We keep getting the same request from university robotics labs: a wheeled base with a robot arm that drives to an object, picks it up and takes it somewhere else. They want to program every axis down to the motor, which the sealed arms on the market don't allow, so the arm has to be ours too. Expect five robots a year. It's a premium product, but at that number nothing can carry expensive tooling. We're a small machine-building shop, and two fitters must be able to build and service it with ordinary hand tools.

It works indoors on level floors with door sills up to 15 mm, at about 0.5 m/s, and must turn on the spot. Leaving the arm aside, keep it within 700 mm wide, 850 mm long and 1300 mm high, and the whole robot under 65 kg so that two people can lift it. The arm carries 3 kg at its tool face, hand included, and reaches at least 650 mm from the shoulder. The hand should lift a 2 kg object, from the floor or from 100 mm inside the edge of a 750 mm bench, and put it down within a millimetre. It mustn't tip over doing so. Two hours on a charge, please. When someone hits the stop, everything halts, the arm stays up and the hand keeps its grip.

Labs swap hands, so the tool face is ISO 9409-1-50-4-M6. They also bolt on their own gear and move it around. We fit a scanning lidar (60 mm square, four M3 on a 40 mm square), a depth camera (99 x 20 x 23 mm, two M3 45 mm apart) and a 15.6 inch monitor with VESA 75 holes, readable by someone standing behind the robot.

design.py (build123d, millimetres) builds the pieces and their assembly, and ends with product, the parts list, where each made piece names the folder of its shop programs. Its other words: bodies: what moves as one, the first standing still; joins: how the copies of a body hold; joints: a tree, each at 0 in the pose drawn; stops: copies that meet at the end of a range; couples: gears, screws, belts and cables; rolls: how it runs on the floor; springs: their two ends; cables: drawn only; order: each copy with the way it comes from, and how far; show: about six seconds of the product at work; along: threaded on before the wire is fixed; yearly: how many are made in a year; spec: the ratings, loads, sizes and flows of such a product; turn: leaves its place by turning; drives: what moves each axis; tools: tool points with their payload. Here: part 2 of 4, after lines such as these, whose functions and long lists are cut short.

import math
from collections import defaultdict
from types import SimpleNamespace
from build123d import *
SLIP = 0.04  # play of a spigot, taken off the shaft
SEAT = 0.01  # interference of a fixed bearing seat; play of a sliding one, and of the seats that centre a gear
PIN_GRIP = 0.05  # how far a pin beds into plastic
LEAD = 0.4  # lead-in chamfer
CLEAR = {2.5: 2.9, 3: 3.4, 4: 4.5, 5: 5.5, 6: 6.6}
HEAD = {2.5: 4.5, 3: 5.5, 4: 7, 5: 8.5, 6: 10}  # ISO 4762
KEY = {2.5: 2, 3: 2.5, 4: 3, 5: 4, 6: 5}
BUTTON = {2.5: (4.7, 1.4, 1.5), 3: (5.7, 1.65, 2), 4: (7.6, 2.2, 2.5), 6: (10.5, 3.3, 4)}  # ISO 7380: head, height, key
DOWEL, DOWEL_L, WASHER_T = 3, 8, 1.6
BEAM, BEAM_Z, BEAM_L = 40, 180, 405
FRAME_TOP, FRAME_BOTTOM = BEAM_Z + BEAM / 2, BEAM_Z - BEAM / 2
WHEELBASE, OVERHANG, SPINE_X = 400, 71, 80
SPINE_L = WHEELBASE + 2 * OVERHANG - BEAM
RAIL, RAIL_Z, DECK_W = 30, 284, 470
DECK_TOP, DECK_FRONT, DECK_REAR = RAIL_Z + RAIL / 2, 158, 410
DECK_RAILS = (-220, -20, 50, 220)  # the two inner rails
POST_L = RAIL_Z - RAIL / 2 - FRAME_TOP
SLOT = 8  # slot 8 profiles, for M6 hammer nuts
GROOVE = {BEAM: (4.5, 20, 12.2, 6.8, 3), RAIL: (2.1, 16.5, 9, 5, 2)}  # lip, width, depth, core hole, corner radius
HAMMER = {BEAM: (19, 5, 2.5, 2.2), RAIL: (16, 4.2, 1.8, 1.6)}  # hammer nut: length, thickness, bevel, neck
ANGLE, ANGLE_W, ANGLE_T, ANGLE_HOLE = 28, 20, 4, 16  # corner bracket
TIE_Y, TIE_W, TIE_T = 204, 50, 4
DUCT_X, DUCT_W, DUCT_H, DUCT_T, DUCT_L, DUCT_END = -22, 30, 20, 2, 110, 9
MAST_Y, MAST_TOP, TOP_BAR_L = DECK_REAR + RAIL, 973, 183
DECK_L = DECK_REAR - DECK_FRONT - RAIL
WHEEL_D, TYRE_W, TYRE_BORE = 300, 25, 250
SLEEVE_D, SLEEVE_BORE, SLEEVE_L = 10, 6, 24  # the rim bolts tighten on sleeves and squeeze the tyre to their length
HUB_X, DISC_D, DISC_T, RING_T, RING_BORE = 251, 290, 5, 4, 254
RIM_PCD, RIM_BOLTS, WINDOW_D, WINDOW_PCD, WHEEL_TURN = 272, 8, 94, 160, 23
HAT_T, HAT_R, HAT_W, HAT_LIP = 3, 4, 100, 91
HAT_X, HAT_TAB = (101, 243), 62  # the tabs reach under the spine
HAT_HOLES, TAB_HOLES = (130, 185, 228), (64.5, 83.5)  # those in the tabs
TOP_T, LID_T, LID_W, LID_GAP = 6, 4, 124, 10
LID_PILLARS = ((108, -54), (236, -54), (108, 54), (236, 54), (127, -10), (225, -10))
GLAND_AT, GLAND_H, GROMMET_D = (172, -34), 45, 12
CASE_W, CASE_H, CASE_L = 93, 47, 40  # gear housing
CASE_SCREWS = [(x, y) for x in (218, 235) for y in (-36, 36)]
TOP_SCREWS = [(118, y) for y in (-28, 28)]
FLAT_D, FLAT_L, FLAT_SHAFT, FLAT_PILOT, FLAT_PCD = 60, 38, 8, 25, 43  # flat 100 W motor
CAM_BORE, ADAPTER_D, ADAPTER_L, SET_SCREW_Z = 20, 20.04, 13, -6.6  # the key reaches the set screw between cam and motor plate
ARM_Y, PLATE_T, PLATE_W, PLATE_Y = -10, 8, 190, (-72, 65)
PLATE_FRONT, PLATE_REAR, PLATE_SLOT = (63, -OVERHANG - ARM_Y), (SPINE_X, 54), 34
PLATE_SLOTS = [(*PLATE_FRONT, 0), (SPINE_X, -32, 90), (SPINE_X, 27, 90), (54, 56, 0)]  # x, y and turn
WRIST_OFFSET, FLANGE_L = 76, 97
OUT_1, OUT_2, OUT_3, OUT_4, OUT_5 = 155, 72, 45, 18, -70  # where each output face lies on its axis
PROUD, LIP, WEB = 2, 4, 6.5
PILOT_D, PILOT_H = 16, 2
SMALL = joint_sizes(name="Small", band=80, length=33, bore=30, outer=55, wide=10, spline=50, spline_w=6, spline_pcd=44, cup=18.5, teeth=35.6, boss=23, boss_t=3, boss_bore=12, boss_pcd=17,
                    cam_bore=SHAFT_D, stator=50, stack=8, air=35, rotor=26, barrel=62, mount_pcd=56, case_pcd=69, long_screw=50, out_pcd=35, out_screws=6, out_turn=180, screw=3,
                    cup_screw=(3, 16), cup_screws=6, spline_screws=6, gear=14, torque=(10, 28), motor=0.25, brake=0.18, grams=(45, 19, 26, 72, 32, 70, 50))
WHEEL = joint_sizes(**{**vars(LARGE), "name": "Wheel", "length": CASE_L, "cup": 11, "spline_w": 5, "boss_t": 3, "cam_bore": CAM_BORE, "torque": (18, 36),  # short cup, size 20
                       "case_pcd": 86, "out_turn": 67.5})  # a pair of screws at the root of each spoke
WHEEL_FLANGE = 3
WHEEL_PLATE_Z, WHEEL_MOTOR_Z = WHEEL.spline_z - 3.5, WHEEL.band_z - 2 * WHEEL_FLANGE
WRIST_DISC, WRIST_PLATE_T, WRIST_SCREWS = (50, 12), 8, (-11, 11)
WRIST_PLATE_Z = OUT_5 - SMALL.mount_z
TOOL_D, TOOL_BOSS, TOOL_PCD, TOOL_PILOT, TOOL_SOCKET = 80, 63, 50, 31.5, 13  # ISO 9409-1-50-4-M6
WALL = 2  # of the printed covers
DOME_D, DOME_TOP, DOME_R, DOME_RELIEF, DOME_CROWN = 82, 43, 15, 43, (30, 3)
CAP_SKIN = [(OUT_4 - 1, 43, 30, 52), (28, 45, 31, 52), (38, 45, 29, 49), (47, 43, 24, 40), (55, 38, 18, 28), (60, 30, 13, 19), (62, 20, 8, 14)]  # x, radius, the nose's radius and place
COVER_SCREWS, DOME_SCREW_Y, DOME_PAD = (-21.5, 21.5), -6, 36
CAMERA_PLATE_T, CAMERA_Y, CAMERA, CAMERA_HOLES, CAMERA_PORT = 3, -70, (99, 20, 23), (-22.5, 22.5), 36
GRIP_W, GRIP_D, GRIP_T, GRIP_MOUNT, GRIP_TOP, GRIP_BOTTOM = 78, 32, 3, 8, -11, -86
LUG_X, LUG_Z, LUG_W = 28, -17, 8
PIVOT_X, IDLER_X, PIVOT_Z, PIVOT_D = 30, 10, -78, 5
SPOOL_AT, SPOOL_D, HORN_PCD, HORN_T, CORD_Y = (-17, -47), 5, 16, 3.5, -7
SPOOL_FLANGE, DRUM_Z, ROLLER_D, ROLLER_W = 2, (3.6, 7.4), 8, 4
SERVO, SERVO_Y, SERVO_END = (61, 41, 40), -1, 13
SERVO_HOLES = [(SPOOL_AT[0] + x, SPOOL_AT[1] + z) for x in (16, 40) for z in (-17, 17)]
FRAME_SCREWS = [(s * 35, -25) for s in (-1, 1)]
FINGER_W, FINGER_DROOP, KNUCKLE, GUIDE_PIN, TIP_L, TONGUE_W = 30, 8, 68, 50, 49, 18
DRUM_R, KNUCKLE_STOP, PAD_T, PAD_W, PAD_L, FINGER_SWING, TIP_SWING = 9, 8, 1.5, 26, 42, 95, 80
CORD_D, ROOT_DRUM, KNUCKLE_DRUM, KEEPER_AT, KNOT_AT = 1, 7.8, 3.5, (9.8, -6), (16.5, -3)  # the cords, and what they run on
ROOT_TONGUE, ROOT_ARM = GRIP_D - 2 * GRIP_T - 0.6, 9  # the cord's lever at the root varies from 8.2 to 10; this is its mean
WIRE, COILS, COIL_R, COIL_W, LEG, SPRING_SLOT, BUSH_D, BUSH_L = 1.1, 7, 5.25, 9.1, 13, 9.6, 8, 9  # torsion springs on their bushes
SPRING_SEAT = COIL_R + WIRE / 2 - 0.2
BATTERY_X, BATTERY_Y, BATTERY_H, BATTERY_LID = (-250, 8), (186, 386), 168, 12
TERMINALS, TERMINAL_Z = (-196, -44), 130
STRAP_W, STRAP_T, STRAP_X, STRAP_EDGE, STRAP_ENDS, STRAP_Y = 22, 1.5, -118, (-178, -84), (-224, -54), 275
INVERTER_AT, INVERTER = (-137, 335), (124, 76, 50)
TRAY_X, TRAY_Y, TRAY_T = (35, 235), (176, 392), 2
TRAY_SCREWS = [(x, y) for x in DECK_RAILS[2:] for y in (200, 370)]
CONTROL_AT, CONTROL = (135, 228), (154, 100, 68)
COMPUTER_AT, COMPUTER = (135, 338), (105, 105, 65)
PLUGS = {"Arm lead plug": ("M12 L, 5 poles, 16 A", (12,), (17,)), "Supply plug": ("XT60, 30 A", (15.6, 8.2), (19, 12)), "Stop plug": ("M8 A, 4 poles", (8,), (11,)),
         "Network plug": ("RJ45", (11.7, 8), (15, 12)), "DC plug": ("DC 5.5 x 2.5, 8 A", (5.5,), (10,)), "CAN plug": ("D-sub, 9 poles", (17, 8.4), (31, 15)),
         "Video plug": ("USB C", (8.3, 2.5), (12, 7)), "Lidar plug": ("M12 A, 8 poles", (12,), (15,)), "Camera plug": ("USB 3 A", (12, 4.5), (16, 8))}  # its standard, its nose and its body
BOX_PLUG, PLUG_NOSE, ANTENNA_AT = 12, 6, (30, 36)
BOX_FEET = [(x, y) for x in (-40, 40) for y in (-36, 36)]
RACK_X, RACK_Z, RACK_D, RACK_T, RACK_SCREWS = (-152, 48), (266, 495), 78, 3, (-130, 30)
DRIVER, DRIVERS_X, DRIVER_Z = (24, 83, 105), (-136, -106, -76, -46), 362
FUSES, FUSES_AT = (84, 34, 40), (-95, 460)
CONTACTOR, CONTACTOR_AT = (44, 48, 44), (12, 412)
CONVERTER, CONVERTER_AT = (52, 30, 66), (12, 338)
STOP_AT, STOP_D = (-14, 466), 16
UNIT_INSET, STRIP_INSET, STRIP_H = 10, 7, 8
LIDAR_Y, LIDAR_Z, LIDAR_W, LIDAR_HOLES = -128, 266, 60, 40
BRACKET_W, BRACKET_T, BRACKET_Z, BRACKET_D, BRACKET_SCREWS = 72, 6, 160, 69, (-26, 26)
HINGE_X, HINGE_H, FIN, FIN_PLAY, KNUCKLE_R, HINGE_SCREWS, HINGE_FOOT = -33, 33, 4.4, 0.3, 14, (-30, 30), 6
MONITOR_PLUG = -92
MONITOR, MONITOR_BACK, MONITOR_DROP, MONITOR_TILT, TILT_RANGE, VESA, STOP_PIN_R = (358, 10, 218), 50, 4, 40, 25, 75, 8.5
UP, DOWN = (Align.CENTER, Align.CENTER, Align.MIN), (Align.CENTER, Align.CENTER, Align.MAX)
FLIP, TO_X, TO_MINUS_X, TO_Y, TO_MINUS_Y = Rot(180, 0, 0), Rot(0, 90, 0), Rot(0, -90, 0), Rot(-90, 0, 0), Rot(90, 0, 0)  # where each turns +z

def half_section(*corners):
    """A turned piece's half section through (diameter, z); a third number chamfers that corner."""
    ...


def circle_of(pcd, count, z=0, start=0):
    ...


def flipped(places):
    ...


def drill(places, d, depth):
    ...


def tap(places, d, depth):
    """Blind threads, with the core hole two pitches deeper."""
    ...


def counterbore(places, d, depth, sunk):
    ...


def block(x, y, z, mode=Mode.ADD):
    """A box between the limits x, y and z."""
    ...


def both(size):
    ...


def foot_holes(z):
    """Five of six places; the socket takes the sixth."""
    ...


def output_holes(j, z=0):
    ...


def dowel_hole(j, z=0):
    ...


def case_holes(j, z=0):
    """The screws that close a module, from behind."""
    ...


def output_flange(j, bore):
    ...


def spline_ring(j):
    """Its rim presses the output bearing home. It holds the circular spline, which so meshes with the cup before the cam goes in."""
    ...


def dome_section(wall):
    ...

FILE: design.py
def make_wrist_dome():
    """The white cup over J5, scooped at the back to clear J4, and slotted for the wrist plate."""
    with BuildPart() as room:
        revolve(dome_section(WALL), Axis.Z)
        with Locations(Pos(0, WRIST_OFFSET) * TO_X):
            Cylinder(DOME_RELIEF + 1.5, 100, mode=Mode.SUBTRACT)
        block((DOME_PAD, 50), (DOME_SCREW_Y - 5, DOME_SCREW_Y + 5), (WRIST_PLATE_Z - 1, WRIST_PLATE_Z + 9), Mode.SUBTRACT)
    with BuildPart() as dome:
        revolve(dome_section(0), Axis.Z)
        with Locations((0, 0, DOME_TOP - 1)):
            Cylinder(DOME_CROWN[0] / 2, DOME_CROWN[1] + 0.5, align=UP)
        fillet(dome.edges().group_by(Axis.Z)[-1], DOME_CROWN[1] - 0.5)
        with Locations(Pos(0, WRIST_OFFSET) * TO_X):
            Cylinder(DOME_RELIEF, 100, mode=Mode.SUBTRACT)
        add(room.part, mode=Mode.SUBTRACT)
        block((19.5, 45), (7, 45), (-40, WRIST_PLATE_Z + 9), Mode.SUBTRACT)
        block((19.5, 45), (16, 45), (0, 31), Mode.SUBTRACT)
        screw = [Pos(DOME_D / 2, DOME_SCREW_Y, WRIST_PLATE_Z + WRIST_PLATE_T / 2) * TO_X]
        drill(screw, CLEAR[3], 6)
        drill(screw, 6.2, 2.5)
    return dome.part


def cap_outline(x, r, nose, reach):
    lean = math.asin((r - nose) / reach)
    s, c = math.sin(lean), math.cos(lean)
    big, small = [Vector(x, -r * s, k * r * c) for k in (1, -1)], [Vector(x, -reach - nose * s, k * nose * c) for k in (1, -1)]
    return Wire([Edge.make_three_point_arc(big[0], (x, r, 0), big[1]), Edge.make_line(big[1], small[1]), Edge.make_three_point_arc(small[1], (x, -reach - nose, 0), small[0]), Edge.make_line(small[0], big[0])])


def make_wrist_cover():
    """The white cap over J4's output, which runs forward into the dome."""
    seat, last = OUT_4 + WRIST_DISC[1], CAP_SKIN[-1][0]
    inner = [(x + WALL * (k == 0) - WALL * k / 6, r - WALL + 0.2 * k, nose - WALL + 0.2 * k, reach) for k, (x, r, nose, reach) in enumerate(CAP_SKIN)]
    screws = [Pos(seat, 0, z) * TO_MINUS_X for z in COVER_SCREWS]
    with BuildPart() as cover:
        add(Solid.make_loft([cap_outline(*row) for row in CAP_SKIN]))
        add(Solid.make_loft([cap_outline(*row) for row in inner]), mode=Mode.SUBTRACT)
        with Locations(*screws):
            Cylinder(4.5, last - seat - 1.9, align=DOWN)
        drill([Pos(OUT_4 - 2, 0) * TO_MINUS_X], SMALL.band - 6, 3.5)
        block((OUT_4 - 2, OUT_4 + 3), (-50, 0), (0, WRIST_PLATE_Z + WRIST_PLATE_T + 2), Mode.SUBTRACT)
        with Locations((0, -WRIST_OFFSET)):
            Cylinder(DOME_D / 2 + 0.2, 120, mode=Mode.SUBTRACT)
        drill(screws, CLEAR[3], 40)
        drill([at * Pos(0, 0, -3) for at in screws], 6.2, 40)
    return cover.part


# ---- Chassis, deck and mast

def profile_section(size):
    lip, width, depth, core, corner = GROOVE[size]
    top, knee = size / 2, lip + 2.5
    side = [(top, SLOT / 2), (top - lip, SLOT / 2), (top - lip, width / 2), (top - knee, width / 2), (top - depth, width / 2 - depth + knee)]
    with BuildSketch() as section:
        RectangleRounded(size, size, corner)
        Circle(core / 2, mode=Mode.SUBTRACT)
        with GridLocations(0.76 * size, 0.76 * size, 2, 2):
            Circle(size / 20, mode=Mode.SUBTRACT)
        with PolarLocations(0, 4):
            Polygon(*side, *[(x, -y) for x, y in reversed(side)], align=None, mode=Mode.SUBTRACT)
    return section.sketch


def profile(size, length, tapped=(), bolted=()):
    """A sawn length along z: its core is tapped at the given ends, and end screws cross it from +x at the given places."""
    with BuildPart() as bar:
        extrude(profile_section(size), amount=length)
        for end in tapped:
            drill([Pos(0, 0, end) if end else FLIP], 6, 16)
        for z in bolted:
            counterbore([Pos(size / 2, 0, z) * TO_X], 6, size, GROOVE[size][2])
    return bar.part


def make_cross_member():
    return profile(BEAM, BEAM_L)


def make_spine():
    return profile(BEAM, SPINE_L)


def make_deck_post():
    return profile(RAIL, POST_L)


def make_deck_beam():
    return profile(RAIL, DECK_W, bolted=sorted({DECK_W / 2 + x for x in DECK_RAILS}))


def make_deck_rail():
    return profile(RAIL, DECK_L, tapped=(0, DECK_L))


def make_mast():
    return profile(RAIL, MAST_TOP - FRAME_TOP, tapped=(MAST_TOP - FRAME_TOP,))


def make_top_bar():
    return profile(RAIL, TOP_BAR_L, bolted=(RAIL / 2,))


def make_tie_plate():
    with BuildPart() as plate:
        with BuildSketch():
            RectangleRounded(2 * SPINE_X + BEAM, TIE_W, 4)
            with GridLocations(2 * SPINE_X, 0, 2, 1):
                Circle(CLEAR[6] / 2, mode=Mode.SUBTRACT)
        extrude(amount=TIE_T)
    return plate.part


def make_cable_duct():
    """Hangs under the front member on one screw, at the origin."""
    with BuildPart() as duct:
        with BuildSketch(Plane.XZ.offset(BEAM / 2 + DUCT_END)):
            with Locations((0, -DUCT_H / 2)):
                Rectangle(DUCT_W, DUCT_H)
                Rectangle(DUCT_W - 2 * DUCT_T, DUCT_H - 2 * DUCT_T, mode=Mode.SUBTRACT)
        extrude(amount=-DUCT_L)
        drill([Location()], CLEAR[6], DUCT_T)
        drill([Pos(0, 0, -DUCT_H) * FLIP], 12, DUCT_T)
    return duct.part


def make_arm_plate():
    with BuildPart() as plate:
        with BuildSketch():
            with Locations((0, sum(PLATE_Y) / 2)):
                RectangleRounded(PLATE_W, PLATE_Y[1] - PLATE_Y[0], 5)
            Circle(35, mode=Mode.SUBTRACT)
            with Locations(*[Pos(s * x, y) * Rot(0, 0, turn) for s in (-1, 1) for x, y, turn in PLATE_SLOTS]):
                SlotOverall(PLATE_SLOT, 7, mode=Mode.SUBTRACT)
            with Locations(*[(s * PLATE_REAR[0], PLATE_REAR[1]) for s in (-1, 1)]):
                Circle(3.5, mode=Mode.SUBTRACT)
        extrude(amount=PLATE_T)
        drill(foot_holes(PLATE_T), 5, PLATE_T)
    return plate.part


def make_deck_tray():
    with BuildPart() as tray:
        with BuildSketch():
            with Locations((sum(TRAY_X) / 2, sum(TRAY_Y) / 2)):
                RectangleRounded(TRAY_X[1] - TRAY_X[0], TRAY_Y[1] - TRAY_Y[0], 5)
        extrude(amount=TRAY_T)
        drill([Pos(x, y, TRAY_T) for x, y in TRAY_SCREWS], CLEAR[6], TRAY_T)
        drill([Pos(*at) * Pos(x, y, TRAY_T) for at in (CONTROL_AT, COMPUTER_AT) for x, y in BOX_FEET], CLEAR[4], TRAY_T)
    return tray.part


def bent_section(corners, thickness, radius):
    """A sheet's section through the corners of its middle line."""
    with BuildSketch() as section:
        with BuildLine():
            FilletPolyline(*corners, radius=radius + thickness / 2)
        trace(line_width=thickness)
    return section.sketch


RACK_UNITS = [*(("Wheel driver", DRIVER, (x, DRIVER_Z)) for x in DRIVERS_X), ("Fuse block", FUSES, FUSES_AT), ("Contactor", CONTACTOR, CONTACTOR_AT), ("Converter", CONVERTER, CONVERTER_AT)]


def unit_holes(size):
    """Where the two screws enter the back of a unit on the rack: along its longer side."""
    w, _, h = size
    return [(s * (w / 2 - UNIT_INSET), 0) if w > h else (0, s * (h / 2 - UNIT_INSET)) for s in (-1, 1)]


def make_driver_rack():
    """y = 0 lies on the back of the deck."""
    top = RACK_Z[1] - RACK_T / 2
    with BuildPart() as rack:
        extrude(Plane.YZ.offset(RACK_X[0]) * bent_section([(RACK_T / 2, RACK_Z[0]), (RACK_T / 2, top), (RACK_D, top)], RACK_T, HAT_R), amount=RACK_X[1] - RACK_X[0], dir=(1, 0, 0))
        drill([Pos(x, 0, RAIL_Z) * TO_MINUS_Y for x in RACK_SCREWS], CLEAR[6], RACK_T)
        drill([Pos(x + u, 0, z + v) * TO_MINUS_Y for _, size, (x, z) in RACK_UNITS for u, v in unit_holes(size)], CLEAR[4], RACK_T)
        drill([Pos(STOP_AT[0], STOP_AT[1] - DECK_REAR - RAIL / 2, RACK_Z[1])], STOP_D + 0.2, RACK_T)
    return rack.part


# ---- Wheel drives

LIP_HOLES = [(x, s * y) for x, y in (*((x, OVERHANG) for x in HAT_HOLES), *((SPINE_X, y) for y in TAB_HOLES)) for s in (-1, 1)]


def make_drive_bracket():
    """A steel top hat over the gear housing; z = 0 is the top of the chassis."""
    wall, top, lip = (HAT_W - HAT_T) / 2, -HAT_T / 2, -BEAM - HAT_T / 2
    with BuildPart() as hat:
        extrude(Plane.YZ.offset(HAT_TAB) * bent_section([(-HAT_LIP, lip), (-wall, lip), (-wall, top), (wall, top), (wall, lip), (HAT_LIP, lip)], HAT_T, HAT_R), amount=HAT_X[1] - HAT_TAB, dir=(1, 0, 0))
        block((HAT_TAB, HAT_X[0]), both(HAT_W + 2 * HAT_R + 8), (-2 * BEAM, 0), Mode.SUBTRACT)
        drill([Pos(*at, -BEAM) for at in LIP_HOLES], CLEAR[6], HAT_T)
        drill([Pos(*at) for at in CASE_SCREWS + TOP_SCREWS], CLEAR[5], HAT_T)
        drill([Pos(GLAND_AT[0], s * GLAND_AT[1]) for s in (-1, 1)], GROMMET_D, HAT_T)
    return hat.part


def lid_plan():
    with BuildSketch() as plan:
        with Locations((sum(HAT_X) / 2, 0)):
            RectangleRounded(HAT_X[1] - HAT_X[0], LID_W, 4)
    return plan.sketch


def make_drive_top_plate():
    with BuildPart() as plate:
        extrude(lid_plan(), amount=TOP_T)
        drill([Pos(*at, TOP_T) for at in CASE_SCREWS], CLEAR[5], TOP_T)
        drill([Pos(*at, TOP_T) for at in TOP_SCREWS], 5, TOP_T)
        drill([Pos(*at, TOP_T) for at in LID_PILLARS], 4, TOP_T)
        drill([Pos(*GLAND_AT, TOP_T)], GROMMET_D, TOP_T)
    return plate.part


def make_drive_lid():
    with BuildPart() as lid:
        extrude(lid_plan(), amount=LID_T)
        drill([Pos(*at, LID_T) for at in LID_PILLARS], CLEAR[4], LID_T)
        drill([Pos(*GLAND_AT, LID_T)], 8, LID_T)
    return lid.part


def make_gear_housing():
    """Holds the wheel's bearing; its flat top, at -x, is screwed to the bracket."""
    j = WHEEL
    with BuildPart() as housing:
        with BuildSketch(Plane.XY.offset(-PROUD)) as outline:
            Circle(CASE_W / 2)
            Rectangle(CASE_H, CASE_W, align=(Align.MAX, Align.CENTER))
            chamfer(outline.vertices().group_by(Axis.X)[0], HAT_R)
        extrude(amount=-CASE_L)
        revolve(half_section((0, -PROUD), (j.hub + 2.1, -PROUD), (j.hub + 0.5, -PROUD - 0.8), (j.hub + 0.5, -PROUD - LIP), (j.outer, -PROUD - LIP), (j.outer, j.band_z + LEAD), (j.outer + 2 * LEAD, j.band_z),
                             (0, j.band_z)), Axis.Z, mode=Mode.SUBTRACT)
        tap(flipped(case_holes(j, j.band_z)), 3, 7)
        tap([Pos(-CASE_H, y, x - HUB_X) * TO_MINUS_X for x, y in CASE_SCREWS], 5, 12)
    return housing.part


def make_wheel_hub():
    return output_flange(WHEEL, 0)


def make_wheel_spline_ring():
    return spline_ring(WHEEL)


def make_motor_plate():
    """Centres the motor in the bore that holds the circular spline."""
    j, front, back = WHEEL, WHEEL_PLATE_Z, WHEEL_MOTOR_Z
    with BuildPart() as plate:
        revolve(half_section((FLAT_PILOT, front, 0.3), (j.spline, front, LEAD), (j.spline, back + WHEEL_FLANGE), (j.flange, back + WHEEL_FLANGE, 0.3), (j.flange, back, 0.3), (FLAT_PILOT, back, LEAD)), Axis.Z)
        drill(case_holes(j, back + WHEEL_FLANGE), CLEAR[3], WHEEL_FLANGE)
        counterbore(circle_of(FLAT_PCD, 3, front), 4, front - back, 4.2)
    return plate.part


def make_cam_adapter():
    """Joins the motor's shaft to the wave generator; z = 0 is its front."""
    seat = -WHEEL.spline_w + 0.5
    with BuildPart() as adapter:
        revolve(half_section((FLAT_SHAFT + 0.02, 0, 0.3), (ADAPTER_D, 0, LEAD), (ADAPTER_D, seat), (CAM_BORE + 2, seat), (CAM_BORE + 2, -ADAPTER_L, 0.3), (FLAT_SHAFT + 0.02, -ADAPTER_L, 0.3)), Axis.Z)
        drill([Pos(CAM_BORE / 2 + 1, 0, SET_SCREW_Z) * TO_X], 3, CAM_BORE / 2)
    return adapter.part


def make_flat_motor_stator():
    with BuildPart() as stator:
        revolve(half_section((FLAT_SHAFT + 0.1, 2), (FLAT_PILOT - SLIP, 2, 0.3), (FLAT_PILOT - SLIP, 0), (FLAT_D, 0, 0.5), (FLAT_D, -10), (FLAT_D - 8, -10), (FLAT_D - 8, 6 - FLAT_L), (FLAT_SHAFT + 0.1, 6 - FLAT_L)), Axis.Z)
        block((-FLAT_D / 2 - 9, -FLAT_D / 2 + 3), both(22), (-9, -3))
        drill(circle_of(FLAT_PCD, 3), 4, 6)
    return stator.part


def make_flat_motor_rotor():
    with BuildPart() as rotor:
        revolve(half_section((0, 14), (FLAT_SHAFT, 14, 0.5), (FLAT_SHAFT, 4 - FLAT_L), (FLAT_D - 7, 4 - FLAT_L), (FLAT_D - 7, -11), (FLAT_D, -11), (FLAT_D, -FLAT_L, 1), (0, -FLAT_L)), Axis.Z)
        block((FLAT_SHAFT / 2 - 0.5, FLAT_SHAFT), both(FLAT_SHAFT), (3, 14), Mode.SUBTRACT)
    return rotor.part


def make_wheel_disc():
    with BuildPart() as disc:
        with BuildSketch():
            Circle(DISC_D / 2)
            with PolarLocations(WINDOW_PCD / 2, 4):
                Circle(WINDOW_D / 2, mode=Mode.SUBTRACT)
        extrude(amount=DISC_T)
        drill([Pos(0, 0, DISC_T)], PILOT_D, DISC_T)
        drill(dowel_hole(WHEEL, DISC_T), DOWEL + 0.02, DISC_T)
        drill(output_holes(WHEEL, DISC_T), CLEAR[4], DISC_T)
        drill(circle_of(RIM_PCD, RIM_BOLTS, DISC_T), CLEAR[5], DISC_T)
    return disc.part


def make_rim_ring():
    with BuildPart() as ring:
        with BuildSketch():
            Circle(DISC_D / 2)
            Circle(RING_BORE / 2, mode=Mode.SUBTRACT)
        extrude(amount=RING_T)
        drill(circle_of(RIM_PCD, RIM_BOLTS, RING_T), CLEAR[5], RING_T)
    return ring.part


def make_tyre():
    mid, draft = TYRE_W / 2, 0.6
    with BuildPart() as tyre:
        revolve(half_section((TYRE_BORE + draft, 0), (WHEEL_D - draft, 0, 2), (WHEEL_D, mid), (WHEEL_D - draft, TYRE_W, 2), (TYRE_BORE + draft, TYRE_W), (TYRE_BORE, mid)), Axis.Z)
        drill(circle_of(RIM_PCD, RIM_BOLTS, TYRE_W), SLEEVE_D - 0.3, TYRE_W)
    return tyre.part


def make_tyre_sleeve():
    with BuildPart() as sleeve:
        with BuildSketch():
            Circle(SLEEVE_D / 2)
            Circle(SLEEVE_BORE / 2, mode=Mode.SUBTRACT)
        extrude(amount=SLEEVE_L)
    return sleeve.part


def make_grommet():
    """Its tapered nose is pushed through top plate and bracket from above."""
    flange, under = GROMMET_D + 4, -TOP_T - HAT_T
    with BuildPart() as grommet:
        revolve(half_section((8, 2, 0.4), (flange, 2, 0.6), (flange, 0), (GROMMET_D, 0), (GROMMET_D, under), (GROMMET_D + 1.4, under), (GROMMET_D - 1, under - 3), (8, under - 3, 0.4)), Axis.Z)
    return grommet.part


def make_lead_fitting():
    with BuildPart() as fitting:
        revolve(half_section((6.2, -LID_T), (8, -LID_T), (8, 0), (13, 0), (13, 14, 1), (11, 14), (11, GLAND_H, 1), (6.2, GLAND_H)), Axis.Z)
        with BuildSketch():
            RegularPolygon(8, 6)
            Circle(4, mode=Mode.SUBTRACT)
        extrude(amount=5)
    return fitting.part


# ---- Gripper and camera

def tool_holes(z):
    return circle_of(TOOL_PCD, 4, z, 45)


def make_camera_plate():
    with BuildPart() as plate:
        with BuildSketch() as plan:
            Circle(TOOL_BOSS / 2)
            Rectangle(40, -CAMERA_Y, align=(Align.CENTER, Align.MAX))
            with Locations((0, CAMERA_Y)):
                RectangleRounded(TOOL_BOSS, CAMERA[1], 3)
            fillet([v for v in plan.vertices() if abs(abs(v.X) - 20) < 1e-6], 5)
            Circle(TOOL_PILOT / 2 + 0.25, mode=Mode.SUBTRACT)
        extrude(amount=CAMERA_PLATE_T)
        drill(tool_holes(CAMERA_PLATE_T), CLEAR[6], CAMERA_PLATE_T)
        drill(circle_of(TOOL_PCD, 1, CAMERA_PLATE_T, 90), 6.2, CAMERA_PLATE_T)
        drill([Pos(x, CAMERA_Y, CAMERA_PLATE_T) for x in CAMERA_HOLES], CLEAR[3], CAMERA_PLATE_T)
    return plate.part


def make_gripper_mount():
    """Mates with the ISO 9409-1-50-4-M6 flange; its two lugs take the side plates."""
    inside, top = GRIP_D - 2 * GRIP_T, GRIP_TOP + GRIP_MOUNT
    with BuildPart() as mount:
        with BuildSketch(Plane.XY.offset(GRIP_TOP)):
            RectangleRounded(2 * LUG_X + LUG_W, 60, 14)
        extrude(amount=GRIP_MOUNT)
        revolve(half_section((0, top), (TOOL_PILOT - SLIP, top), (TOOL_PILOT - SLIP, 3, LEAD), (0, 3)), Axis.Z)
        for s in (-1, 1):
            block((s * (LUG_X - LUG_W / 2), s * (LUG_X + LUG_W / 2)), both(inside), (LUG_Z - 5, GRIP_TOP))
        counterbore(flipped(tool_holes(GRIP_TOP)), 6, GRIP_MOUNT, 3.5)
        drill(circle_of(TOOL_PCD, 1, top, 90), 5.98, GRIP_MOUNT)
        drill([Pos(0, 0, 3)], 20, 3 - GRIP_TOP)
        for side in (TO_Y, TO_MINUS_Y):
            tap([Pos(s * LUG_X, 0, LUG_Z) * side * Pos(0, 0, inside / 2) for s in (-1, 1)], 3, 7)
    return mount.part


GRIP_PINS = [(s * x, PIVOT_Z) for s in (-1, 1) for x in (PIVOT_X, IDLER_X)]
SERVO_X, SERVO_Z = (SPOOL_AT[0] - SERVO_END, SPOOL_AT[0] - SERVO_END + SERVO[0]), (SPOOL_AT[1] - SERVO[2] / 2, SPOOL_AT[1] + SERVO[2] / 2)


def gripper_plate(front):
    with BuildPart() as plate:
        with BuildSketch() as outline:
            with Locations((0, (GRIP_TOP + GRIP_BOTTOM) / 2)):
                Rectangle(GRIP_W, GRIP_TOP - GRIP_BOTTOM)
            fillet(outline.vertices().group_by(Axis.Y)[0], 8)
            fillet(outline.vertices().group_by(Axis.Y)[-1], 2)
            if not front:
                with Locations((sum(SERVO_X) / 2, SPOOL_AT[1])):
                    RectangleRounded(SERVO[0] + 1, SERVO[2] + 1, 3, mode=Mode.SUBTRACT)
        extrude(amount=GRIP_T)
        drill([Pos(*at, GRIP_T) for at in GRIP_PINS], PIVOT_D - 0.02, GRIP_T)
        drill([Pos(s * LUG_X, LUG_Z, GRIP_T) for s in (-1, 1)], CLEAR[3], GRIP_T)
        if front:
            drill([Pos(*SPOOL_AT, GRIP_T)], 13 - SEAT, GRIP_T)  # bearing 695
        else:
            drill([Pos(*at, GRIP_T) for at in FRAME_SCREWS], 3.2, GRIP_T)
    return plate.part


def make_gripper_front_plate():
    return gripper_plate(True)


def make_gripper_back_plate():
    return gripper_plate(False)


def make_gripper_frame():
    """Lies between the plates: its web carries the servo, and its walls stop the open fingers."""
    y, x, room, palm = GRIP_D / 2 - GRIP_T, GRIP_W / 2, SERVO_X[1] + 0.3, GRIP_BOTTOM - 3
    droop = math.radians(FINGER_DROOP)
    stop = [(u, PIVOT_Z + DRUM_R / math.cos(droop) - (u - PIVOT_X) * math.tan(droop)) for u in (x, PIVOT_X)]
    side = [(x, GRIP_TOP), *stop, (PIVOT_X, PIVOT_Z + 10.5), (19, PIVOT_Z + 10.5), (19, palm + 6), (15, palm)]
    with BuildPart() as frame:
        with BuildSketch(Plane.XZ):
            Polygon(*[(-u, z) for u, z in side], *reversed(side), align=None)
        extrude(amount=y, both=True)
        with Locations(*[Pos(math.copysign(x - 1, u), y, z) * TO_Y for u, z in FRAME_SCREWS]):
            Cylinder(6, 10, align=DOWN)
        block(both(2 * LUG_X + LUG_W + 0.6), both(2 * y), (LUG_Z - 5.5, GRIP_TOP), Mode.SUBTRACT)
        block((-room, room), (SERVO_Y, y), (PIVOT_Z + 10.5, SERVO_Z[1] + 0.3), Mode.SUBTRACT)
        block((-room, room), (-y, SERVO_Y - 3), (PIVOT_Z + 10.5, SERVO_Z[1] + 0.3), Mode.SUBTRACT)
        block(both(40), (CORD_Y - ROLLER_W / 2 - 0.3, CORD_Y + ROLLER_W / 2 + 0.3), (palm + 3, PIVOT_Z + 11), Mode.SUBTRACT)
        for s in (-1, 1):
            block((s * (PIVOT_X - 1), s * (PIVOT_X + SPRING_SEAT)), both(SPRING_SLOT), (PIVOT_Z, PIVOT_Z + LEG + 2), Mode.SUBTRACT)
        drill([Pos(SPOOL_AT[0], SERVO_Y, SPOOL_AT[1]) * TO_Y], 23, 3)
        drill([Pos(u, SERVO_Y, z) * TO_Y for u, z in SERVO_HOLES], CLEAR[2.5], 3)
        drill([Pos(s * IDLER_X, y, PIVOT_Z) * TO_Y for s in (-1, 1)], PIVOT_D + 0.3, 2 * y)
        drill([Pos(u, y, z) * TO_Y for u, z in FRAME_SCREWS], 2.3, 12)
    return frame.part


def make_servo_case():
    """z = 0 is the face with the horn, on the axis."""
    with BuildPart() as case:
        with BuildSketch():
            with Locations((SERVO[0] / 2 - SERVO_END, 0)):
                RectangleRounded(SERVO[0], SERVO[2], 3)
        extrude(amount=-SERVO[1])
        drill([Location()], 8.1, 8)
        drill([Pos(x - SPOOL_AT[0], z - SPOOL_AT[1]) for x, z in SERVO_HOLES], 2.5, 6)
        for y in (-8, 8):
            block((20, 30), (y - 2.5, y + 2.5), (-SERVO[1], 5 - SERVO[1]), Mode.SUBTRACT)
    return case.part


def make_servo_horn():
    with BuildPart() as horn:
        revolve(half_section((0, -7.9), (8, -7.9), (8, 0.1), (22, 0.1), (22, HORN_T), (0, HORN_T)), Axis.Z)
        drill(circle_of(HORN_PCD, 4, HORN_T), 2.5, HORN_T - 0.1)
    return horn.part


JOURNAL_Z = GRIP_D / 2 - GRIP_T + SERVO_Y - HORN_T


def make_cord_spool():
    """One braided UHMWPE cord is knotted through the cross hole, and an end of it runs to each finger."""
    (low, high), journal = DRUM_Z, PIVOT_D + SEAT / 2
    with BuildPart() as spool:
        revolve(half_section((0, 0), (HORN_PCD + 6, 0, 0.3), (HORN_PCD + 6, SPOOL_FLANGE, 0.3), (10, SPOOL_FLANGE), (10, low), (SPOOL_D, low), (SPOOL_D, high), (10, high), (10, JOURNAL_Z - 0.2), (journal, JOURNAL_Z - 0.2),
                             (journal, JOURNAL_Z + 4, 0.3), (0, JOURNAL_Z + 4)), Axis.Z)
        drill(circle_of(HORN_PCD, 4, SPOOL_FLANGE), 2.7, SPOOL_FLANGE)
        drill([Pos(0, SPOOL_D / 2, high - 1) * TO_Y], 1.5, SPOOL_D)
    return spool.part

def make_finger_root():
    """x runs from the root pivot to the knuckle; the pad lies at -z. Two pins keep the cord in its groove as the finger bends."""
    wide = (11.5, KNUCKLE - KNUCKLE_STOP)
    with BuildPart() as link:
        with BuildSketch(Plane.XZ):
            Circle(DRUM_R - 0.3)
            Polygon((0, -DRUM_R + 1), (wide[0], -DRUM_R), (wide[1] - 2, -DRUM_R), (KNUCKLE, -6), (KNUCKLE, 6), (wide[1], 7.5), (32, DRUM_R), (2, DRUM_R), (0, DRUM_R - 1), align=None)
            with Locations((KNUCKLE, 0)):
                Circle(6.5)
        extrude(amount=FINGER_W / 2, both=True)
        for s in (-1, 1):
            for x, tongue in (((-DRUM_R, wide[0]), ROOT_TONGUE), ((wide[1], KNUCKLE + 7), TONGUE_W)):
                block(x, (s * tongue / 2, s * FINGER_W), both(30), Mode.SUBTRACT)
        chamfer([e for e in link.edges() if abs(abs(e.center().Y) - FINGER_W / 2) < 1e-6 and e.center().Z > 7], 2.5)
        block((-DRUM_R, COIL_R + 1.25), both(SPRING_SLOT), both(30), Mode.SUBTRACT)
        block((KNUCKLE - COIL_R - 1.25, KNUCKLE + 7), both(SPRING_SLOT), both(30), Mode.SUBTRACT)
        for x in ((0, LEG + 1), (KNUCKLE - LEG - 1, KNUCKLE)):
            block(x, both(SPRING_SLOT), (-DRUM_R, SPRING_SEAT), Mode.SUBTRACT)
        with BuildSketch(Plane.XZ.offset(CORD_Y - 0.9), Plane.XZ.offset(-CORD_Y - 0.9)):
            Polygon((-DRUM_R, -12), (KNUCKLE + 7, -12), (KNUCKLE + 7, 1.5), (GUIDE_PIN - 6, 1.5), (12, -2.5), (-DRUM_R, -2.5), align=None)
            Circle(ROOT_DRUM, mode=Mode.SUBTRACT)
            with Locations((KNUCKLE, 0)):
                Circle(KNUCKLE_DRUM, mode=Mode.SUBTRACT)
        extrude(amount=1.8, mode=Mode.SUBTRACT)
        with BuildSketch(Plane.XZ.offset(FINGER_W / 2), Plane.XZ.offset(-FINGER_W / 2)):
            with Locations((30, 0.5)):
                SlotOverall(26, 5)
        extrude(amount=1, both=True, mode=Mode.SUBTRACT)
        drill([Pos(x, FINGER_W / 2) * TO_Y for x in (0, KNUCKLE)], PIVOT_D + 0.3, FINGER_W)
        drill([Pos(GUIDE_PIN, FINGER_W / 2, -2.5) * TO_Y], PIVOT_D - PIN_GRIP, FINGER_W)
        drill([Pos(KEEPER_AT[0], FINGER_W / 2, KEEPER_AT[1]) * TO_Y], DOWEL - PIN_GRIP, FINGER_W)
    return link.part


TIP_SOLE = 7.5  # from the knuckle down to the tip's pad
TIP_RISE = 7  # degrees that the sole rises toward the tip


def make_finger_tip():
    """Forked over the knuckle; its heel stops against the root link."""
    sole = -TIP_SOLE + TIP_L * math.tan(math.radians(TIP_RISE))
    with BuildPart() as link:
        with BuildSketch(Plane.XZ):
            Circle(TIP_SOLE - 0.3)
            Polygon((0, -TIP_SOLE), (TIP_L, sole), (TIP_L, sole + 1.5), (14, 7), (0, 7.5), (-KNUCKLE_STOP, 7.5), (-KNUCKLE_STOP, 2), align=None)
        extrude(amount=FINGER_W / 2, both=True)
        block((-KNUCKLE_STOP, 7.2), both(TONGUE_W + 0.6), both(30), Mode.SUBTRACT)
        block((0, LEG + 1), both(SPRING_SLOT), (-4, SPRING_SEAT), Mode.SUBTRACT)
        with BuildSketch(Plane.XZ.offset(FINGER_W / 2), Plane.XZ.offset(-FINGER_W / 2)):
            Polygon((7, -4), (36, -0.6), (13, 4.6), (7, 4.6), align=None)
        extrude(amount=1, both=True, mode=Mode.SUBTRACT)
        drill([Pos(0, FINGER_W / 2) * TO_Y], PIVOT_D - PIN_GRIP, FINGER_W)
        drill([Pos(0, s * CORD_Y, KNOT_AT[1]) * TO_MINUS_X for s in (-1, 1)], 1.8, KNOT_AT[0])
        drill([Pos(KNOT_AT[0], s * CORD_Y, 10) for s in (-1, 1)], 3.5, 11.1 - KNOT_AT[1])
    return link.part


def make_finger_pad():
    with BuildPart() as pad:
        with BuildSketch():
            RectangleRounded(PAD_L, PAD_W, 2)
        extrude(amount=PAD_T)
    return pad.part


def torsion_spring(spread):
    """A close-wound coil about y; its legs point along x and at this angle above it."""
    (last, first), wound, steps = spring_legs(spread), 360 * COILS + spread - 180, 8 * COILS
    coil = [(Rot(0, wound * k / steps, 0) * Pos(0, (COIL_W - WIRE) * k / steps, 0) * first).position for k in range(steps + 1)]
    tips = [(leg * Pos(LEG, 0, 0)).position for leg in (first, last)]
    with BuildPart() as spring:
        with BuildLine() as wire:
            Line(tips[0], coil[0])
            Spline(*coil, tangents=((coil[0] - tips[0]) / LEG, (tips[1] - coil[-1]) / LEG), tangent_scalars=(1, 1))
            Line(coil[-1], tips[1])
        with BuildSketch(Plane(tips[0], z_dir=coil[0] - tips[0])):
            Circle(WIRE / 2)
        sweep(path=wire.wire())
    return spring.part


def spring_legs(spread):
    return Pos(0, (COIL_W - WIRE) / 2, COIL_R), Rot(0, -spread, 0) * Pos(0, (WIRE - COIL_W) / 2, -COIL_R)


def make_depth_camera():
    """z = 0 is its back, with two M3 holes 45 apart; it looks along -z."""
    long, deep, high = CAMERA
    with BuildPart() as camera:
        with BuildSketch():
            RectangleRounded(long, deep, 7)
        extrude(amount=-high)
        fillet(camera.edges().group_by(Axis.Z)[-1], 3)
        with BuildSketch(Plane.XY.offset(-high)):
            RectangleRounded(long - 4, deep - 4, 5)
        extrude(amount=0.6, mode=Mode.SUBTRACT)
        drill([Pos(x, 0, -high) * FLIP for x in (-35, -20, 8, 35)], 8, 2)
        with Locations((0, -deep / 2, -high / 2)):
            with GridLocations(3.1, 0, 21, 1):
                Box(1.5, 3, 6, mode=Mode.SUBTRACT)
        block((CAMERA_PORT - 4.5, CAMERA_PORT + 4.5), (deep / 2 - 2, deep / 2), (-14, -9), Mode.SUBTRACT)
        drill([Pos(x, 0) for x in CAMERA_HOLES], 3, 4)
        drill([Pos(10 - long / 2, -deep / 2, -4) * TO_MINUS_Y], 4, 3)
    return camera.part


# ---- Lidar and monitor

def make_lidar_bracket():
    """y = 0 lies on the front of the chassis."""
    shelf, lidar = LIDAR_Z - BRACKET_T, LIDAR_Y + OVERHANG + BEAM / 2
    with BuildPart() as bracket:
        block(both(BRACKET_W), (-BRACKET_T, 0), (BRACKET_Z, LIDAR_Z))
        block(both(BRACKET_W), (-BRACKET_D, 0), (shelf, LIDAR_Z))
        fillet(bracket.edges().filter_by(Axis.Z).group_by(Axis.Y)[0], 3)
        with BuildSketch(Plane.YZ.offset(-BRACKET_W / 2), Plane.YZ.offset(BRACKET_W / 2 - 4)):
            with BuildLine():
                Polyline((-BRACKET_T, shelf - 45), (-BRACKET_T, shelf), (-BRACKET_T - 45, shelf))
                RadiusArc((-BRACKET_T - 45, shelf), (-BRACKET_T, shelf - 45), 60)
            make_face()
        extrude(amount=4, dir=(1, 0, 0))
        drill([Pos(x, 0, BEAM_Z) * TO_Y for x in BRACKET_SCREWS], CLEAR[6], BRACKET_T)
        drill([Pos(0, lidar, LIDAR_Z) * at for at in lidar_holes()], CLEAR[3], BRACKET_T)
    return bracket.part


def lidar_holes():
    return [Pos(s * LIDAR_HOLES / 2, t * LIDAR_HOLES / 2) for s in (-1, 1) for t in (-1, 1)]


def make_lidar_base():
    with BuildPart() as base:
        with BuildSketch():
            RectangleRounded(LIDAR_W, LIDAR_W, 3)
        extrude(amount=16)
        drill(flipped(lidar_holes()), 3, 6)
    return base.part


def make_lidar_body():
    with BuildPart() as body:
        with BuildSketch(Plane.XY.offset(16)):
            RectangleRounded(LIDAR_W, LIDAR_W, 5)
        extrude(amount=28)
        chamfer(body.edges().group_by(Axis.Z)[-1], 2.5)
        revolve(half_section((0, 44), (44, 44), (52, 74), (0, 74)), Axis.Z)
        block(both(40), (20, LIDAR_W / 2), (40, 52))
        drill([Pos(-20, LIDAR_W / 2, 24) * TO_Y], 7, 3)
    return body.part


def lidar_crown(foot, height, size):
    with BuildPart() as crown:
        with BuildSketch(Plane.XY.offset(foot)):
            Circle(size / 2)
            with PolarLocations(size / 2 - 1, 4, 45):
                RectangleRounded(10, 14, 3)
        extrude(amount=height)
        chamfer(crown.edges().group_by(Axis.Z)[-1], 1)
    return crown.part


def make_lidar_cap():
    foot, height, size = 81, 7, 53
    with BuildPart() as cap:
        add(lidar_crown(foot, height - 1, size))
        with BuildSketch(Plane.XY.offset(foot + height - 1)):
            RectangleRounded(36, 36, 8)
        extrude(amount=1)
        drill(circle_of(size - 2, 4, foot + height, 45), 5, 3)
    return cap.part


def make_hinge_foot():
    """z = 0 lies on the top bar; five fins rise to the knuckle."""
    with BuildPart() as foot:
        block(both(HINGE_SCREWS[1] - HINGE_SCREWS[0] + 16), both(RAIL), (0, HINGE_FOOT))
        with BuildSketch(*[Plane.YZ.offset((2 * k - 4.5) * FIN) for k in range(5)]):
            Rectangle(2 * KNUCKLE_R, HINGE_H, align=(Align.CENTER, Align.MIN))
            with Locations((0, HINGE_H)):
                Circle(KNUCKLE_R)
        extrude(amount=FIN)
        drill([Pos(x, 0, HINGE_FOOT) for x in HINGE_SCREWS], CLEAR[6], HINGE_FOOT)
        drill([Pos(4.5 * FIN, 0, HINGE_H) * TO_X], 5.3, 9 * FIN)
        drill([Pos(4.5 * FIN, 0, HINGE_H - STOP_PIN_R) * TO_X], DOWEL - PIN_GRIP, 9 * FIN)
    return foot.part


def vesa_holes(y):
    return [Pos(s * VESA / 2, y, t * VESA / 2 - MONITOR_DROP) * TO_MINUS_Y for s in (-1, 1) for t in (-1, 1)]


def make_monitor_plate():
    """A cross for VESA 75, with four fins back to the hinge at the origin."""
    back, swing = MONITOR_BACK - 5, TILT_RANGE - math.degrees(0.2 / STOP_PIN_R)
    with BuildSketch() as track:
        SlotArc(Edge.make_circle(STOP_PIN_R, start_angle=270 - MONITOR_TILT - swing, end_angle=270 - MONITOR_TILT + swing), DOWEL + 0.4)
    with BuildPart() as plate:
        with BuildSketch(Plane.XZ.offset(-MONITOR_BACK)) as cross:
            with Locations((0, -MONITOR_DROP)):
                for turn in (45, -45):
                    SlotCenterToCenter(VESA * math.sqrt(2), 27, rotation=turn)
            fillet([v for v in cross.vertices() if math.hypot(v.X, v.Y + MONITOR_DROP) < 25], 26)
        extrude(amount=5)
        with BuildSketch(*[Plane.YZ.offset((2 * k - 3.5) * FIN + FIN_PLAY / 2) for k in range(4)]):
            Circle(KNUCKLE_R)
            Polygon((0, -KNUCKLE_R + 0.5), (back, -KNUCKLE_R - MONITOR_DROP), (back, KNUCKLE_R), (0, KNUCKLE_R - 0.5), align=None)
        extrude(amount=FIN - FIN_PLAY)
        extrude(Plane.YZ * track.sketch, amount=4 * FIN, both=True, mode=Mode.SUBTRACT)
        drill([Pos(3.5 * FIN, 0) * TO_X], 5.3, 7 * FIN)
        drill(vesa_holes(back), CLEAR[4], 5)
    return plate.part


def make_monitor():
    wide, thick, high = MONITOR
    with BuildPart() as monitor:
        block(both(wide), (MONITOR_BACK, MONITOR_BACK + thick), (-high / 2 - MONITOR_DROP, high / 2 - MONITOR_DROP))
        fillet(monitor.edges().filter_by(Axis.Y), 3)
        block(both(wide - 12), (MONITOR_BACK + thick - 0.6, MONITOR_BACK + thick), (18 - high / 2 - MONITOR_DROP, high / 2 - 6 - MONITOR_DROP), Mode.SUBTRACT)
        block((-wide / 2, 7 - wide / 2), (MONITOR_BACK + 3, MONITOR_BACK + 7), (MONITOR_PLUG - 5, MONITOR_PLUG + 5), Mode.SUBTRACT)
        drill(vesa_holes(MONITOR_BACK), 4, 6)
    return monitor.part


def flat_plug(body, tongue):
    """A moulded plug: the tongue points along +z, and the lead leaves toward -z."""
    with BuildPart() as plug:
        Box(*body, align=DOWN)
        fillet(plug.edges().filter_by(Axis.Z), 2)
        Box(*tongue, align=UP)
        with Locations((0, 0, -body[2])):
            Cone(2.8, 3.6, 8, align=DOWN)
    return plug.part


# ---- Supply and control

TERMINAL_PLACES = [Pos(x, BATTERY_Y[0] - BATTERY_LID + 4, TERMINAL_Z) * TO_MINUS_Y for x in TERMINALS]


def make_battery():
    """Lies on its side, with the lid and terminals toward -y."""
    (x0, x1), (y0, y1) = BATTERY_X, BATTERY_Y
    with BuildPart() as battery:
        block(BATTERY_X, BATTERY_Y, (0, BATTERY_H))
        fillet(battery.edges(), 5)
        with BuildSketch(Plane.XZ.offset(-y0)):
            with Locations(((x0 + x1) / 2, BATTERY_H / 2)):
                RectangleRounded(x1 - x0 - 56, BATTERY_H - 22, 8)
        extrude(amount=BATTERY_LID)
        for x in TERMINALS:
            block((x - 24, x + 24), (y0 - BATTERY_LID, y0 - BATTERY_LID + 4), (TERMINAL_Z - 24, TERMINAL_Z + 30), Mode.SUBTRACT)
        drill([TERMINAL_PLACES[0]], 8, 12)
        for x in (x0, x1):
            for z in (36, 68, 100, 132):
                block((x - 1.5, x + 1.5), (y0 + 40, y1 - 12), (z - 4, z + 4), Mode.SUBTRACT)
        for k in range(1, 8):
            x = x0 + k * (x1 - x0) / 8
            block((x - 4, x + 4), (y0 + 40, y1 - 12), (BATTERY_H - 1.5, BATTERY_H), Mode.SUBTRACT)
    return battery.part


def make_battery_lug():
    """Holds the carrying handle."""
    with BuildPart() as lug:
        block((BATTERY_X[0] - 8, BATTERY_X[0]), (BATTERY_Y[1] - 26, BATTERY_Y[1] - 6), (106, 138))
        fillet(lug.edges().group_by(Axis.X)[0], 4)
    return lug.part


def round_cap(d, height):
    with BuildPart() as cap:
        revolve(half_section((0, 0), (d, 0), (d, 0.6 * height, 1.5), (0.55 * d, 0.6 * height), (0.55 * d, height, 1), (0, height)), Axis.Z)
    return cap.part


def make_terminal_fuse():
    with BuildPart() as fuse:
        add(round_cap(26, 14))
        Cylinder(4, 10, align=DOWN)
    return fuse.part


def make_battery_strap():
    """Webbing: a V in front and behind, joined over the top; z = 0 on the deck."""
    t, (y0, y1), half = STRAP_T / 2, BATTERY_Y, STRAP_W / 2
    lid, top = y0 - BATTERY_LID - t, BATTERY_H + t
    path = [(DECK_FRONT - half, t), (lid, t), (lid, BATTERY_H - 9), (y0, top), (y1 + t, top), (y1 + t, t), (DECK_REAR + half, t)]
    with BuildPart() as pattern:
        for edge, end in zip(STRAP_EDGE, STRAP_ENDS):
            for y, depth, x in ((y0, 50, edge), (y1 + 50, 55, end)):
                with BuildSketch(Plane.XZ.offset(-y)):
                    Polygon((STRAP_X - half, -1), (STRAP_X + half, -1), (STRAP_X + half, 8), (x + half, top - 3), (x + half, top + 2), (x - half, top + 2), (x - half, top - 3), (STRAP_X - half, 8), align=None)
                extrude(amount=depth)
            with BuildSketch(Plane.XY.offset(top - 3)):
                Polygon((edge - half, y0), (edge + half, y0), (end + half, STRAP_Y), (end + half, y1), (end - half, y1), (end - half, STRAP_Y), align=None)
            extrude(amount=5)
        block(STRAP_ENDS, (STRAP_Y - STRAP_W, STRAP_Y), (top - 3, top + 2))
    with BuildPart() as strap:
        extrude(Plane.YZ.offset(BATTERY_X[0]) * bent_section(path, STRAP_T, 1), amount=BATTERY_X[1] - BATTERY_X[0], dir=(1, 0, 0))
        add(pattern.part, mode=Mode.INTERSECT)
        drill([Pos(STRAP_X, y, STRAP_T) for y in (DECK_FRONT, DECK_REAR)], CLEAR[6], STRAP_T)
    return strap.part


def inverter_section():
    _, deep, high = INVERTER
    with BuildSketch(Plane.YZ) as section:
        Rectangle(deep, high, align=(Align.CENTER, Align.MIN))
        chamfer(section.vertices().group_by(Axis.Y)[-1], 8)
    return section.sketch


def make_inverter_case():
    long, deep, _ = INVERTER
    with BuildPart() as case:
        extrude(inverter_section(), amount=long / 2, both=True)
        for s in (-1, 1):
            for k in range(6):
                block(both(long), (s * (deep / 2 - 3), s * deep), (8 + 5.5 * k, 10.8 + 5.5 * k), Mode.SUBTRACT)
        screw = Pos(-10, -deep / 2, 20) * TO_MINUS_Y
        drill([screw], 7, 3)
        with Locations(screw):
            Cylinder(2.75, 3, align=DOWN)
    return case.part


def make_inverter_end():
    with BuildPart() as end:
        extrude(inverter_section(), amount=2)
    return end.part


def socket_place(size, turn, offset, _plug):
    """A socket half way up a box, on its front (turn 0), back (180) or left side (270)."""
    return Rot(0, 0, turn) * Pos(offset, -size[0 if turn == 270 else 1] / 2, size[2] / 2) * TO_MINUS_Y


def plug_outline(sizes):
    return Circle(sizes[0] / 2, mode=Mode.PRIVATE) if len(sizes) == 1 else RectangleRounded(*sizes, 1, mode=Mode.PRIVATE)


def deck_box(size, sockets):
    """A closed unit on the tray, with four M4 holes beneath and vents in its right side."""
    wide, deep, high = size
    openings = [socket_place(size, *socket) * extrude(plug_outline(PLUGS[socket[2]][1]), amount=-PLUG_NOSE - 1) for socket in sockets.values()]
    with BuildPart() as box:
        Box(wide, deep, high, align=UP)
        fillet(box.edges().filter_by(Axis.Z), 5)
        chamfer(box.edges().group_by(Axis.Z)[-1], 1.5)
        with Locations((wide / 2, 0, high / 2)):
            with GridLocations(0, 8, 1, 9):
                Box(4, 3, high - 24, mode=Mode.SUBTRACT)
        add(openings, mode=Mode.SUBTRACT)
        drill([Pos(x, y) * FLIP for x, y in BOX_FEET], 4, 7)
    return box.part


def box_plug(name):
    nose, body = (plug_outline(sizes) for sizes in PLUGS[name][1:])
    with BuildPart() as plug:
        extrude(body, amount=BOX_PLUG)
        chamfer(plug.edges().group_by(Axis.Z)[-1], 0.8)
        extrude(nose, amount=-PLUG_NOSE)
    return plug.part


def rack_unit(size):
    """A unit on the rack: z = 0 is its back, and its face has two terminal strips."""
    wide, deep, high = size
    with BuildPart() as unit:
        Box(wide, high, deep, align=UP)
        chamfer(unit.edges().group_by(Axis.Z)[-1], 1.5)
        with Locations((0, 0, deep)):
            with GridLocations(0, high - 2 * STRIP_INSET, 1, 2):
                Box(wide - 4, 10, STRIP_H, align=UP)
        drill([Pos(u, v) * FLIP for u, v in unit_holes(size)], 4, 7)
    return unit.part


def make_fuse_block():
    with BuildPart() as fuses:
        add(rack_unit(FUSES))
        block((-34, -12), both(11), (FUSES[1], FUSES[1] + 6))  # the isolator's rocker
    return fuses.part


def make_stop_button_body():
    with BuildPart() as body:
        revolve(half_section((13.4, 5), (20, 5, 1), (20, 0), (STOP_D, 0), (STOP_D, -10), (15, -10), (15, -30), (0, -30), (0, -3), (13.4, -3)), Axis.Z)
    return body.part


def make_stop_button_head():
    with BuildPart() as head:
        revolve(half_section((0, 2), (13.2, 2), (13.2, 11), (30, 11, 1), (30, 22, 5), (0, 22)), Axis.Z)
    return head.part


def make_arm_socket():
    with BuildPart() as socket:
        revolve(half_section((8, -7), (12, -7), (12, 0), (18, 0), (18, 3), (16, 3), (16, 14, 0.5), (12, 14), (12, 5), (8, 5)), Axis.Z)
    return socket.part


def make_arm_plug():
    with BuildPart() as plug:
        revolve(half_section((0, -8), (12, -8), (12, 0), (19, 0, 1), (19, 12, 1), (16, 12), (16, 30), (11, 40), (0, 40)), Axis.Z)
    return plug.part


def make_tool_connector():
    with BuildPart() as connector:
        revolve(half_section((5, -7), (8, -7), (8, 0), (13, 0), (13, 4), (5, 4)), Axis.Z)
        with BuildSketch(Plane.XY.offset(4)):
            RectangleRounded(14, 24, 5)
        extrude(amount=9)
    return connector.part


def cable_tie(d):
    with BuildPart() as tie:
        revolve(half_section((d, -2.4), (d + 2.6, -2.4), (d + 2.6, 2.4), (d, 2.4)), Axis.Z)
        block((d / 2 + 0.5, d / 2 + 6), both(8), both(7.9))
    return tie.part


def make_lead_tie():
    """The hook-and-loop band on the end of the gripper's spare lead."""
    with BuildPart() as band:
        revolve(half_section((15, -5.5), (18, -5.5), (18, 5.5), (15, 5.5)), Axis.Z)
        block((8.2, 30), both(1.5), both(8))
    return band.part


# ---- Standard parts

def hexagon(flats, z0, z1, mode=Mode.ADD):
    with Locations((0, 0, z0)):
        add(Solid.extrude(Face(Wire.make_polygon([Vector(flats / math.sqrt(3), 0).rotate(Axis.Z, 60 * k) for k in range(6)])), (0, 0, z1 - z0)), mode=mode)


def cap_screw(d, length):
    with BuildPart() as screw:
        revolve(half_section((0, -length), (d, -length, 0.12 * d), (d, 0), (HEAD[d], 0), (HEAD[d], d, 0.1 * d), (0, d)), Axis.Z)
        hexagon(KEY[d], 0.45 * d, d, Mode.SUBTRACT)
    return screw.part


def button_screw(d, length):
    head, high, key = BUTTON[d]
    with BuildPart() as screw:
        revolve(half_section((0, -length), (d, -length, 0.12 * d), (d, 0), (head, 0), (head, 0.15 * high), (0.9 * head, 0.45 * high), (0.55 * head, high), (0, high)), Axis.Z)
        hexagon(key, 0.35 * high, high, Mode.SUBTRACT)
    return screw.part


def make_tapping_screw():
    with BuildPart() as screw:
        revolve(half_section((0, -13), (0.6, -13), (2.9, -10.7), (2.9, 0), (5.5, 0), (5.5, 1.4), (3.6, 2.4), (0, 2.4)), Axis.Z)
        block(both(2.8), both(0.6), (1.2, 2.4), Mode.SUBTRACT)
        block(both(0.6), both(2.8), (1.2, 2.4), Mode.SUBTRACT)
    return screw.part


def set_screw(d, length):
    with BuildPart() as screw:
        revolve(half_section((0, -length), (d, -length, 0.5), (d, 0), (0, 0)), Axis.Z)
        hexagon(d / 2, -2, 0, Mode.SUBTRACT)
    return screw.part


def hex_nut(d, flats, height):
    with BuildPart() as nut:
        hexagon(flats, 0, height)
        drill([FLIP], d, height)
    return nut.part


def standoff(d, flats, height, stud):
    with BuildPart() as pillar:
        hexagon(flats, 0, height)
        Cylinder(d / 2, stud, align=DOWN)
        drill([Pos(0, 0, height)], d, 0.8 * height)
    return pillar.part


def dowel(d, length):
    with BuildPart() as pin:
        revolve(half_section((0, 0), (d, 0, 0.1 * d), (d, length, 0.1 * d), (0, length)), Axis.Z)
    return pin.part


def spring_pin(d, length):
    """ISO 8752, as it sits in its hole."""
    with BuildPart() as pin:
        revolve(half_section((0.6 * d, 0), (d, 0, 0.1 * d), (d, length, 0.1 * d), (0.6 * d, length)), Axis.Z)
        block(both(0.12 * d), (0, d), (0, length), Mode.SUBTRACT)
    return pin.part


def hammer_nut(size):
    """Drawn turned: z = 0 bears under the lips, and the groove runs along x."""
    long, thick, bevel, neck = HAMMER[size]
    with BuildPart() as nut:
        with BuildSketch(Plane.YZ):
            Polygon((-long / 2, 0), (-long / 2, bevel - thick), (bevel - long / 2, -thick), (long / 2 - bevel, -thick), (long / 2, bevel - thick), (long / 2, 0), align=None)
        extrude(amount=3.9, both=True)
        for across, height, mode in ((long, -thick, Mode.INTERSECT), (7.8, neck, Mode.ADD)):
            with BuildSketch() as plan:
                Rectangle(7.8, across)
                fillet([v for v in plan.vertices() if v.X * v.Y > 0], 3.7)
            extrude(amount=height, mode=mode)
        drill([Pos(0, 0, neck)], 6, neck + thick)
    return nut.part


def make_corner_bracket():
    """The legs lie along x and z."""
    with BuildPart() as bracket:
        with BuildSketch(Plane.XZ):
            Polygon((0, 0), (ANGLE, 0), (ANGLE, ANGLE_T), (ANGLE_T, ANGLE), (0, ANGLE), align=None)
        extrude(amount=ANGLE_W / 2, both=True)
        block((ANGLE_T, ANGLE), both(ANGLE_W - 5), (ANGLE_T, ANGLE), Mode.SUBTRACT)
        with BuildSketch(Plane.XY, Plane((0, 0, 0), (0, 0, 1), (1, 0, 0))):
            with Locations((ANGLE_HOLE, 0)):
                SlotCenterToCenter(2, CLEAR[6])
        extrude(amount=ANGLE_T, mode=Mode.SUBTRACT)
    return bracket.part


# ---- Where every copy stands, what it moves with, and the order in which it goes in

PLACES, BODIES, JOINS, JOINTS, COUPLES, DRIVES, SPRINGS, CABLES = defaultdict(list), defaultdict(list, frame=[]), [], [], [], [], [], []
X, Y, Z = Vector(1, 0, 0), Vector(0, 1, 0), Vector(0, 0, 1)


def spot(at, *point):
    return (at * Pos(*point or (0, 0, 0))).position


def heading(at, way):
    return spot(at, *way) - at.position


def listed(vector):
    return [round(v, 4) + 0.0 for v in vector]


def copies(piece, shape):
    return [at * shape for at in PLACES[piece]]


class Bench:
    """The steps of one group. A piece comes from the side `way` of its own place, +z if none is given."""
    count = defaultdict(int)

    def __init__(self, name, body):
        Bench.count[name] += 1
        self.name, self.body, self.steps = f"{name} {Bench.count[name]}", body, []

    def copy(self, piece, at, body=None):
        PLACES[piece].append(at)
        name = f"{piece}-{len(PLACES[piece])}"
        BODIES[body or self.body].append(name)
        return name

    def step(self, names, at, way, travel):
        self.steps.append({"put": names, "from": listed(heading(at, way)), "travel": travel} if self.steps else {"put": names})
        return names

    def put(self, piece, at, way=Z, travel=130, body=None):
        return self.step([self.copy(piece, at, body)], at, way, travel)[0]

    def put_all(self, piece, places, way=Z, travel=40, body=None):
        return self.step([self.copy(piece, at, body) for at in places], places[0], way, travel)

    def put_unit(self, parts, at, way=Z, travel=130):
        """The parts (piece, body) of one bought unit."""
        return self.step([self.copy(piece, at, body) for piece, body in parts], at, way, travel)

    def put_group(self, group, at, way=Z, travel=130):
        self.steps.append({"group": group.name, "steps": group.steps})
        self.step(["@" + group.name], at, way, travel)

    def screws(self, d, length, places, body=None, kind="Screw", free=8):
        return self.put_all(f"{kind} M{d}x{length}", places, travel=length + free, body=body)

    def hammer_nuts(self, size, places):
        """Each place lies on a profile's face, with x along the groove."""
        for at in places:
            nut = at * Pos(0, 0, -GROOVE[size][0])
            self.put(f"Hammer nut {size}", nut, travel=14)
            self.steps[-1]["turn"] = {"at": listed(nut.position), "axis": listed(heading(nut, Z)), "angle": 90}

    def bolt_on(self, piece, at, size, places, grip, length, way=Z, washers=False):
        """A piece that screws and hammer nuts hold on a profile."""
        self.hammer_nuts(size, places)
        name = self.put(piece, at, way, 60)
        if washers:
            self.put_all("Washer M6", [place * Pos(0, 0, grip) for place in places], travel=10)
        self.screws(6, length, [place * Pos(0, 0, grip + WASHER_T * washers) for place in places], kind="Button screw")
        return name

    def corner(self, at, sizes, holes=(ANGLE_HOLE, ANGLE_HOLE), crossed=False):
        """A corner bracket; its x leg may lie across the groove."""
        places = (at * Pos(holes[0], 0, 0) * Rot(0, 0, 90 * crossed), at * Pos(0, 0, holes[1]) * TO_X)
        for size, place in zip(sizes, places):
            self.hammer_nuts(size, [place])
        self.put("Corner bracket", at, (X + Z).normalized(), 10)
        for size, place in zip(sizes, places):
            self.screws(6, 12 if size == BEAM else 10, [place * Pos(0, 0, ANGLE_T)], free=40)


def hinge(name, on, moves, at, way=Z, **more):
    JOINTS.append({"name": name, "type": "hinge", "on": on, "moves": moves, "at": listed(at.position), "axis": listed(heading(at, way)), **more})
